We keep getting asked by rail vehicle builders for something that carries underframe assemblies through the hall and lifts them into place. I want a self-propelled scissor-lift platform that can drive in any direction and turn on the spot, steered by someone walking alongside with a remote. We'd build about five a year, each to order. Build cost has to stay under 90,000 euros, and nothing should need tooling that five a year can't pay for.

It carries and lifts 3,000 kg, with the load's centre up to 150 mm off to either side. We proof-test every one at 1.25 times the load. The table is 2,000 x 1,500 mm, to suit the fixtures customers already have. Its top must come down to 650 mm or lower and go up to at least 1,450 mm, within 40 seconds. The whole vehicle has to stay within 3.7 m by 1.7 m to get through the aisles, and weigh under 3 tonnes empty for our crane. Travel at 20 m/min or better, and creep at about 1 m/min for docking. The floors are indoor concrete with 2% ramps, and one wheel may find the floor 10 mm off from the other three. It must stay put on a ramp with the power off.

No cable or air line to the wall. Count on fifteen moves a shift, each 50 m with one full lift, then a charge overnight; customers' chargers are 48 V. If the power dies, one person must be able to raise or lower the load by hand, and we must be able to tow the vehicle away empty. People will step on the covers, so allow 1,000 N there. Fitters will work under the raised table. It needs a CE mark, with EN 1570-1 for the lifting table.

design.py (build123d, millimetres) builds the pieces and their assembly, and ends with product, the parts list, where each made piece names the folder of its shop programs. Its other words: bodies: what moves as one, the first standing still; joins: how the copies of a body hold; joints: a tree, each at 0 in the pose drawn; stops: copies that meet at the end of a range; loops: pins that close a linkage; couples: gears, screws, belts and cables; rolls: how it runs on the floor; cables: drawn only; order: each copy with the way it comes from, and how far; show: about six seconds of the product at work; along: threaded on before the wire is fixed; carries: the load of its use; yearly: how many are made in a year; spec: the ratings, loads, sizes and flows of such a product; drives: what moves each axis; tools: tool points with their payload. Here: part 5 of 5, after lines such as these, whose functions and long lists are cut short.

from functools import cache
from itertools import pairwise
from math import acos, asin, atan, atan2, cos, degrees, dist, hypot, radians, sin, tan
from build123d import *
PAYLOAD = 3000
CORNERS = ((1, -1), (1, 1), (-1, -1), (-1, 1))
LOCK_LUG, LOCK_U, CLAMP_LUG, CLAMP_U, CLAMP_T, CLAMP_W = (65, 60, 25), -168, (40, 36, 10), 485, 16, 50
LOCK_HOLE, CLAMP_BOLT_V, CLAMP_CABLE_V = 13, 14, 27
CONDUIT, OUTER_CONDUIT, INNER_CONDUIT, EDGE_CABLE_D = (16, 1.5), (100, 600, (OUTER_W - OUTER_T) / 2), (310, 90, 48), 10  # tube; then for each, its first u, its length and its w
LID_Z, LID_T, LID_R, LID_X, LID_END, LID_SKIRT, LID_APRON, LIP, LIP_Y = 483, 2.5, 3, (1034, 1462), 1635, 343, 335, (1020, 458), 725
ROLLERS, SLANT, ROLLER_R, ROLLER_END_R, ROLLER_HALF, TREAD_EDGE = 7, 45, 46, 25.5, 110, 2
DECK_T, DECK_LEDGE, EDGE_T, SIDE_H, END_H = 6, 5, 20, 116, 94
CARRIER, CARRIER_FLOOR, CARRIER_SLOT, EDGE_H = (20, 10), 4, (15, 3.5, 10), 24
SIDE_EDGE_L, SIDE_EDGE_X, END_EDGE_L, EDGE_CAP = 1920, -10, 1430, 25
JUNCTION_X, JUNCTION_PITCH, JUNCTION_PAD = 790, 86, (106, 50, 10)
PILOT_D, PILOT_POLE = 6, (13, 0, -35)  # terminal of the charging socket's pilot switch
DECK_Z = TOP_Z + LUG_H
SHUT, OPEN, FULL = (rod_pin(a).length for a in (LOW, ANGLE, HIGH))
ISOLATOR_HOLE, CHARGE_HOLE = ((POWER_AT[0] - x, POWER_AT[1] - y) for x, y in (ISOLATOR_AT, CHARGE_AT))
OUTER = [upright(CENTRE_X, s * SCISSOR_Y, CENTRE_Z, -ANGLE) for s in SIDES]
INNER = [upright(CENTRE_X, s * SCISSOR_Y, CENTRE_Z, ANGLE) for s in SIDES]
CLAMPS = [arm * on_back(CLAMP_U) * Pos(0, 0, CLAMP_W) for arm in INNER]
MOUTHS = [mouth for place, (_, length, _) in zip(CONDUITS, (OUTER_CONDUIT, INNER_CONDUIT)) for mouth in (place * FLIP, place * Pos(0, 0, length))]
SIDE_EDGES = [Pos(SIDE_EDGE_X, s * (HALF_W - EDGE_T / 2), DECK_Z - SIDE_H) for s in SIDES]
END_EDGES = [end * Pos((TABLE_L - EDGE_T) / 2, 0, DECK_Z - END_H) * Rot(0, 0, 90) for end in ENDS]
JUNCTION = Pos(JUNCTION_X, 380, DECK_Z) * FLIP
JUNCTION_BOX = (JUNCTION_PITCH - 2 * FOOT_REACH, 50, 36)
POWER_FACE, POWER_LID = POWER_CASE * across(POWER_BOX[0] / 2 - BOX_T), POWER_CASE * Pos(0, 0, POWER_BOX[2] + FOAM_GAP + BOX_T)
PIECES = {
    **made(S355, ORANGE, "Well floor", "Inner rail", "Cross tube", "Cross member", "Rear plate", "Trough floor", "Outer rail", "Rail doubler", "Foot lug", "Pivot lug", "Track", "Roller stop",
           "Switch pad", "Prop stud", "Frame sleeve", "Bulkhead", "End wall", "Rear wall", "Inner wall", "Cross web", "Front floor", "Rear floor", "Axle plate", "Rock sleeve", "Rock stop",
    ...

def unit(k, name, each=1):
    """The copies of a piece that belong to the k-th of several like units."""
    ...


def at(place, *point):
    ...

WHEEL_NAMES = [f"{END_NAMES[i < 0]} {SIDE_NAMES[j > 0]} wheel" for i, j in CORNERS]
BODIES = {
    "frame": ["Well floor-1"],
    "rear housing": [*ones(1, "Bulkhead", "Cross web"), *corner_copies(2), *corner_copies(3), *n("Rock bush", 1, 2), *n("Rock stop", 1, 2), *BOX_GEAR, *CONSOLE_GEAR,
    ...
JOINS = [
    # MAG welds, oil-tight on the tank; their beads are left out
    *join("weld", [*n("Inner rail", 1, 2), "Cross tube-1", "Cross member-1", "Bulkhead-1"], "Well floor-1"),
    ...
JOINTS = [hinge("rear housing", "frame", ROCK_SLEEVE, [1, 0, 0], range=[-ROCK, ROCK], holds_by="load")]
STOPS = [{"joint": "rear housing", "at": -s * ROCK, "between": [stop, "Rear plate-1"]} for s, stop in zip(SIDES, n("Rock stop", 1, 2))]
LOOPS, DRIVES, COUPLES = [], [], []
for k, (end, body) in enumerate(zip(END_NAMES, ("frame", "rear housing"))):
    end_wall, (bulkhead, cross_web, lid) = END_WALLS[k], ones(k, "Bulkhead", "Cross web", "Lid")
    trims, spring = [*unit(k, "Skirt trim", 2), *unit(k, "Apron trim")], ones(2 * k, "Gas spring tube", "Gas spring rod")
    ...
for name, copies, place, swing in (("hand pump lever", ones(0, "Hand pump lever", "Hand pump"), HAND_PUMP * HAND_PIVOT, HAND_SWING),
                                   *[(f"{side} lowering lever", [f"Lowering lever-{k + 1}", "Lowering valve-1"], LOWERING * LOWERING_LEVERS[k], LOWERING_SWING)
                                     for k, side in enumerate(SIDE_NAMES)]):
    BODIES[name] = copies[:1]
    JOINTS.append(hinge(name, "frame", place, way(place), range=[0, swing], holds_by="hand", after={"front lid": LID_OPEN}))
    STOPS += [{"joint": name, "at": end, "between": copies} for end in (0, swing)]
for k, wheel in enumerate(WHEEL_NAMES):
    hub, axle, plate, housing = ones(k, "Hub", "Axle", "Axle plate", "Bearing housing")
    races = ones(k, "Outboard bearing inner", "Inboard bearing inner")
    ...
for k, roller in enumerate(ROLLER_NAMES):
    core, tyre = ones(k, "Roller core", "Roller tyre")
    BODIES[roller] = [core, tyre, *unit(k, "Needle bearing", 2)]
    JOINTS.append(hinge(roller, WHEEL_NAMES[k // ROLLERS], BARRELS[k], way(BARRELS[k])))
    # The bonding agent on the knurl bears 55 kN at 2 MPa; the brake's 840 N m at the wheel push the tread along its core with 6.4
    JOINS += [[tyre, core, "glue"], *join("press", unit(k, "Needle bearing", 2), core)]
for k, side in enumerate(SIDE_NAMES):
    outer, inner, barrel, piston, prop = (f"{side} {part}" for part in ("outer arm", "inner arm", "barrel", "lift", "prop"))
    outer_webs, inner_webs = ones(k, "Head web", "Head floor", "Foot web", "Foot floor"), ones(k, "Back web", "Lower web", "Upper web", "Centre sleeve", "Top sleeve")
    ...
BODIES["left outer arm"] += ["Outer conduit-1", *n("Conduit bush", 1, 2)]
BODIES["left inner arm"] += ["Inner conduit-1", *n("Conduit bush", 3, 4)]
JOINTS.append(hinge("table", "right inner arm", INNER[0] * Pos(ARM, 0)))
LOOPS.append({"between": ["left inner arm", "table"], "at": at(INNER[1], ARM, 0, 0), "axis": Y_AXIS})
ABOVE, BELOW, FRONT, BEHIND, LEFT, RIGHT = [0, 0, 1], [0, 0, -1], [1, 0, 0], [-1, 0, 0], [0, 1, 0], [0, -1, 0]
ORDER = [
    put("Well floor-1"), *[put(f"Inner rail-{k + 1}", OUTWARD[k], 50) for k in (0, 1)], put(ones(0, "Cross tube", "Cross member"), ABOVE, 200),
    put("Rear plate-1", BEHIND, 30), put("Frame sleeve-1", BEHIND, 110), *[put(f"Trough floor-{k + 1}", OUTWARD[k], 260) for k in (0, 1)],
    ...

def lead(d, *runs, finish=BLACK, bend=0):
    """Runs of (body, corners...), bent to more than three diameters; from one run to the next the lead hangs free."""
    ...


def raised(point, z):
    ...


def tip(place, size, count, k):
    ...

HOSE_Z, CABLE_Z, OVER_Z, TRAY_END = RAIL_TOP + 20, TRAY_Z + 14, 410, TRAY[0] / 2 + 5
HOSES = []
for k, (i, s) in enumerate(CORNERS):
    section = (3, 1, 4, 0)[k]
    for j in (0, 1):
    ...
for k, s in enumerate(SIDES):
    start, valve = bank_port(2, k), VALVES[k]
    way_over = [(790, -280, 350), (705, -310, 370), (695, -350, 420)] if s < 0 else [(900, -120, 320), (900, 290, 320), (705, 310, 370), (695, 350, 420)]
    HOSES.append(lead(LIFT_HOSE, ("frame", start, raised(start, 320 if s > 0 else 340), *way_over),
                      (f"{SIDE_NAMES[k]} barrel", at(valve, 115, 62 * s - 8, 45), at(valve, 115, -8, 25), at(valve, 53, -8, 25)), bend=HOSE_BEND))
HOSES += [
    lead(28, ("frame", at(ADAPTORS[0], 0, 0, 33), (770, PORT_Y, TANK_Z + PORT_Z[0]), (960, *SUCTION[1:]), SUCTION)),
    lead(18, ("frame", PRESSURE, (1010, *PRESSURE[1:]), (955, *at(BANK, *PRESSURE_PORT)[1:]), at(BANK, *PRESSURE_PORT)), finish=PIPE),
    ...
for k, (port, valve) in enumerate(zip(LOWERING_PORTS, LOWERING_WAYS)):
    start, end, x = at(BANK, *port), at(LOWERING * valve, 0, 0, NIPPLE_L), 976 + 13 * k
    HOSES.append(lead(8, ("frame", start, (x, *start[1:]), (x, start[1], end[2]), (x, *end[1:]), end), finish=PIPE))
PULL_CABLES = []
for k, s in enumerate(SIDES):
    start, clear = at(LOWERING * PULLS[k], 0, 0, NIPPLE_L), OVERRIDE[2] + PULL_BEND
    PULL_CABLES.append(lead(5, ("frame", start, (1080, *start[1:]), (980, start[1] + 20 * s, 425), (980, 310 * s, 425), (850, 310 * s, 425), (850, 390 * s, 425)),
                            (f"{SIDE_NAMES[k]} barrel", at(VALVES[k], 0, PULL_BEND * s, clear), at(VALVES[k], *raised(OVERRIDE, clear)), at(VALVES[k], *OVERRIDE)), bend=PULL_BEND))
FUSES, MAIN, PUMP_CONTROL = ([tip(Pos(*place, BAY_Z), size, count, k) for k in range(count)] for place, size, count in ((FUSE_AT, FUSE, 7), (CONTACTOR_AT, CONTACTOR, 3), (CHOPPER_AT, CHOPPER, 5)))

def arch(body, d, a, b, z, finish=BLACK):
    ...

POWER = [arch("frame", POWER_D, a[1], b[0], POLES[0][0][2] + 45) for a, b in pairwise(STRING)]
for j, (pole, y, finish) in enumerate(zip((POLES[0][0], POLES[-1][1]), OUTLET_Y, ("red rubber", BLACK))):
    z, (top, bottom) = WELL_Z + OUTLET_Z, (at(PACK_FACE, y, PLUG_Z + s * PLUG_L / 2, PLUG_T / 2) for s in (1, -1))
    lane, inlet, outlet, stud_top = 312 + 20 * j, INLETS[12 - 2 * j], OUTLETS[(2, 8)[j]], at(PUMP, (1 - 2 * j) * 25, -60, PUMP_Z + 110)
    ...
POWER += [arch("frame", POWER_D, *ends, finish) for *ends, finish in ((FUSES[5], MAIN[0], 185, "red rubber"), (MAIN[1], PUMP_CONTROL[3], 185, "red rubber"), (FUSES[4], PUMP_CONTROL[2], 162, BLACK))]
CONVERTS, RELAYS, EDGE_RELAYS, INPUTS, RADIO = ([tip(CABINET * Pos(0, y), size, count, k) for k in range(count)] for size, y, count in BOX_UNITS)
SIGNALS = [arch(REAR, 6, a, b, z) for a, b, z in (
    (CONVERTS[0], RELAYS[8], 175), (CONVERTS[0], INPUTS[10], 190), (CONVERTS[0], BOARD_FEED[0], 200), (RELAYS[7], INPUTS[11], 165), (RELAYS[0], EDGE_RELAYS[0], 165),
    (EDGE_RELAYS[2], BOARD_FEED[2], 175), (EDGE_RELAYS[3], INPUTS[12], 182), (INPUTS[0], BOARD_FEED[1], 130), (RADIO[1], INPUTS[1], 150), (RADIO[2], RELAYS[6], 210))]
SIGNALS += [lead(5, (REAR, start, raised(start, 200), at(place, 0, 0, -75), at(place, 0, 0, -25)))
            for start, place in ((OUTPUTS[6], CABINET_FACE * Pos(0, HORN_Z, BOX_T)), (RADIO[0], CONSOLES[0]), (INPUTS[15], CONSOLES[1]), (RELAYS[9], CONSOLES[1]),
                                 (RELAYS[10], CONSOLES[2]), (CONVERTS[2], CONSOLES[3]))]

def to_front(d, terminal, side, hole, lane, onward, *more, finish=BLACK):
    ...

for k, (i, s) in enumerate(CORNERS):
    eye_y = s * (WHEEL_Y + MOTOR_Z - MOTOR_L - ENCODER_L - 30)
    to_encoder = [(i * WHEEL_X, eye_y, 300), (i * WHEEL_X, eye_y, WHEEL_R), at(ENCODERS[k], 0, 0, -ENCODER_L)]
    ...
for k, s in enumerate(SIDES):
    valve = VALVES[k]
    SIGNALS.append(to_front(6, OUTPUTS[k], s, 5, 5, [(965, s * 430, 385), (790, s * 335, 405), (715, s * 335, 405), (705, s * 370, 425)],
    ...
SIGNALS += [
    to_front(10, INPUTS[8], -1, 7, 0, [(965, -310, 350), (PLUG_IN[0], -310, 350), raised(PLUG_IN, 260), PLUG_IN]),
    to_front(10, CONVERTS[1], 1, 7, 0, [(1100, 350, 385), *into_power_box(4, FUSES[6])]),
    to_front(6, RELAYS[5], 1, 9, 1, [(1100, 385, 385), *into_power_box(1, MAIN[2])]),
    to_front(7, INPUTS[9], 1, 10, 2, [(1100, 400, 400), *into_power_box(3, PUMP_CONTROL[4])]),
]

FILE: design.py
# The safety edges' cable climbs the left scissors outside the gap between the arms: a slack turn 330 long above the foot pin, a conduit on the back of the outer arm, a free loop
# 540 long above the centre pin, and a conduit and the clamp on the back of the inner arm. Over the whole lift it bends to no less than 38.
# The four edges make one ring, which begins and ends in the left half of the front edge.
EDGE_BOX, EDGE_Z = [tip(JUNCTION * Pos(0, 0, JUNCTION_PAD[2]), JUNCTION_BOX, 2, k) for k in (0, 1)], -CARRIER[1] - EDGE_H / 2
CLAMPED = [at(CLAMPS[1], u, CLAMP_CABLE_V + v, CLAMP_T / 2 + w) for u, v, w in ((-32, 0, 0), (24, 0, 0), (85, -15, 29))]
SIGNALS += [
    to_front(EDGE_CABLE_D, EDGE_RELAYS[1], 1, 11, 8, [(990, 462, CABLE_Z), (990, 510, 217), (952, 513, 226)],
             ("left outer arm", at(MOUTHS[1], 0, 0, 12), at(MOUTHS[0], 0, 0, 53), at(OUTER[1], 38, 116, 96)),
             ("left inner arm", at(INNER[1], 142, 182, 115), at(INNER[1], 184, 202, 115), at(MOUTHS[2], 0, 0, 80), at(MOUTHS[3], 0, 0, 12), *CLAMPED),
             ("table", (780, 512, DECK_Z - 110), (840, 512, DECK_Z - 112), raised(EDGE_BOX[0], DECK_Z - 112), EDGE_BOX[0])),
    lead(5, ("table", EDGE_BOX[1], raised(EDGE_BOX[1], DECK_Z - END_H + EDGE_Z), at(END_EDGES[0], EDGE_BOX[1][1], CARRIER[0] / 2, EDGE_Z))),
    *[lead(4, ("table", (at(SIDE_EDGES[s > 0], i * SIDE_EDGE_L / 2, 0, EDGE_Z), [i, 0, 0])), ("table", (at(END_EDGES[i < 0], i * s * END_EDGE_L / 2, 0, EDGE_Z), [0, -s, 0])))
      for i, s in CORNERS],
]
INTERLOCK = [arch("frame", 5, MAIN[2], at(POWER_LID * Pos(*CHARGE_HOLE), *PILOT_POLE), 215)]
CABLES = HOSES + PULL_CABLES + POWER + SIGNALS + INTERLOCK

product = {
    "name": "Omnidirectional scissor-lift transfer platform, 3 t",
    "yearly": 5,
    "pieces": PIECES,
    "bodies": BODIES,
    "joins": JOINS,
    "joints": JOINTS,
    "stops": STOPS,
    "loops": LOOPS,
    "couples": COUPLES,
    "drives": DRIVES,
    "rolls": {"along": [1, 0, 0], "wheels": [[wheel, *unit(k, "Roller tyre", ROLLERS)] for k, wheel in enumerate(WHEEL_NAMES)]},
    "tools": [{"on": "Deck-1", "at": [0, 0, DECK_Z + DECK_T], "payload_kg": PAYLOAD}],
    "carries": [{"on": ["Deck-1"], "newtons": 9.81 * PAYLOAD}],
    "cables": CABLES,
    "order": ORDER,
    "show": [
        {"move": {"right lift": SHUT - OPEN}, "seconds": 1.5},
        {"move": {"roll": 1200}, "seconds": 1.5},
        {"move": {"right lift": FULL - OPEN}, "seconds": 2},
        {"move": {"roll": 0, "right lift": 0}, "seconds": 1.5},
    ],
    "spec": {"size": [3291, 1524, None], "grams": 2300000, "volts": 48,
             "loads": [{"on": "Lid-1", "newtons": 1000, "way": BELOW, "at": [1150, 0, LID_Z]}]},  # a person who steps on a lid
}
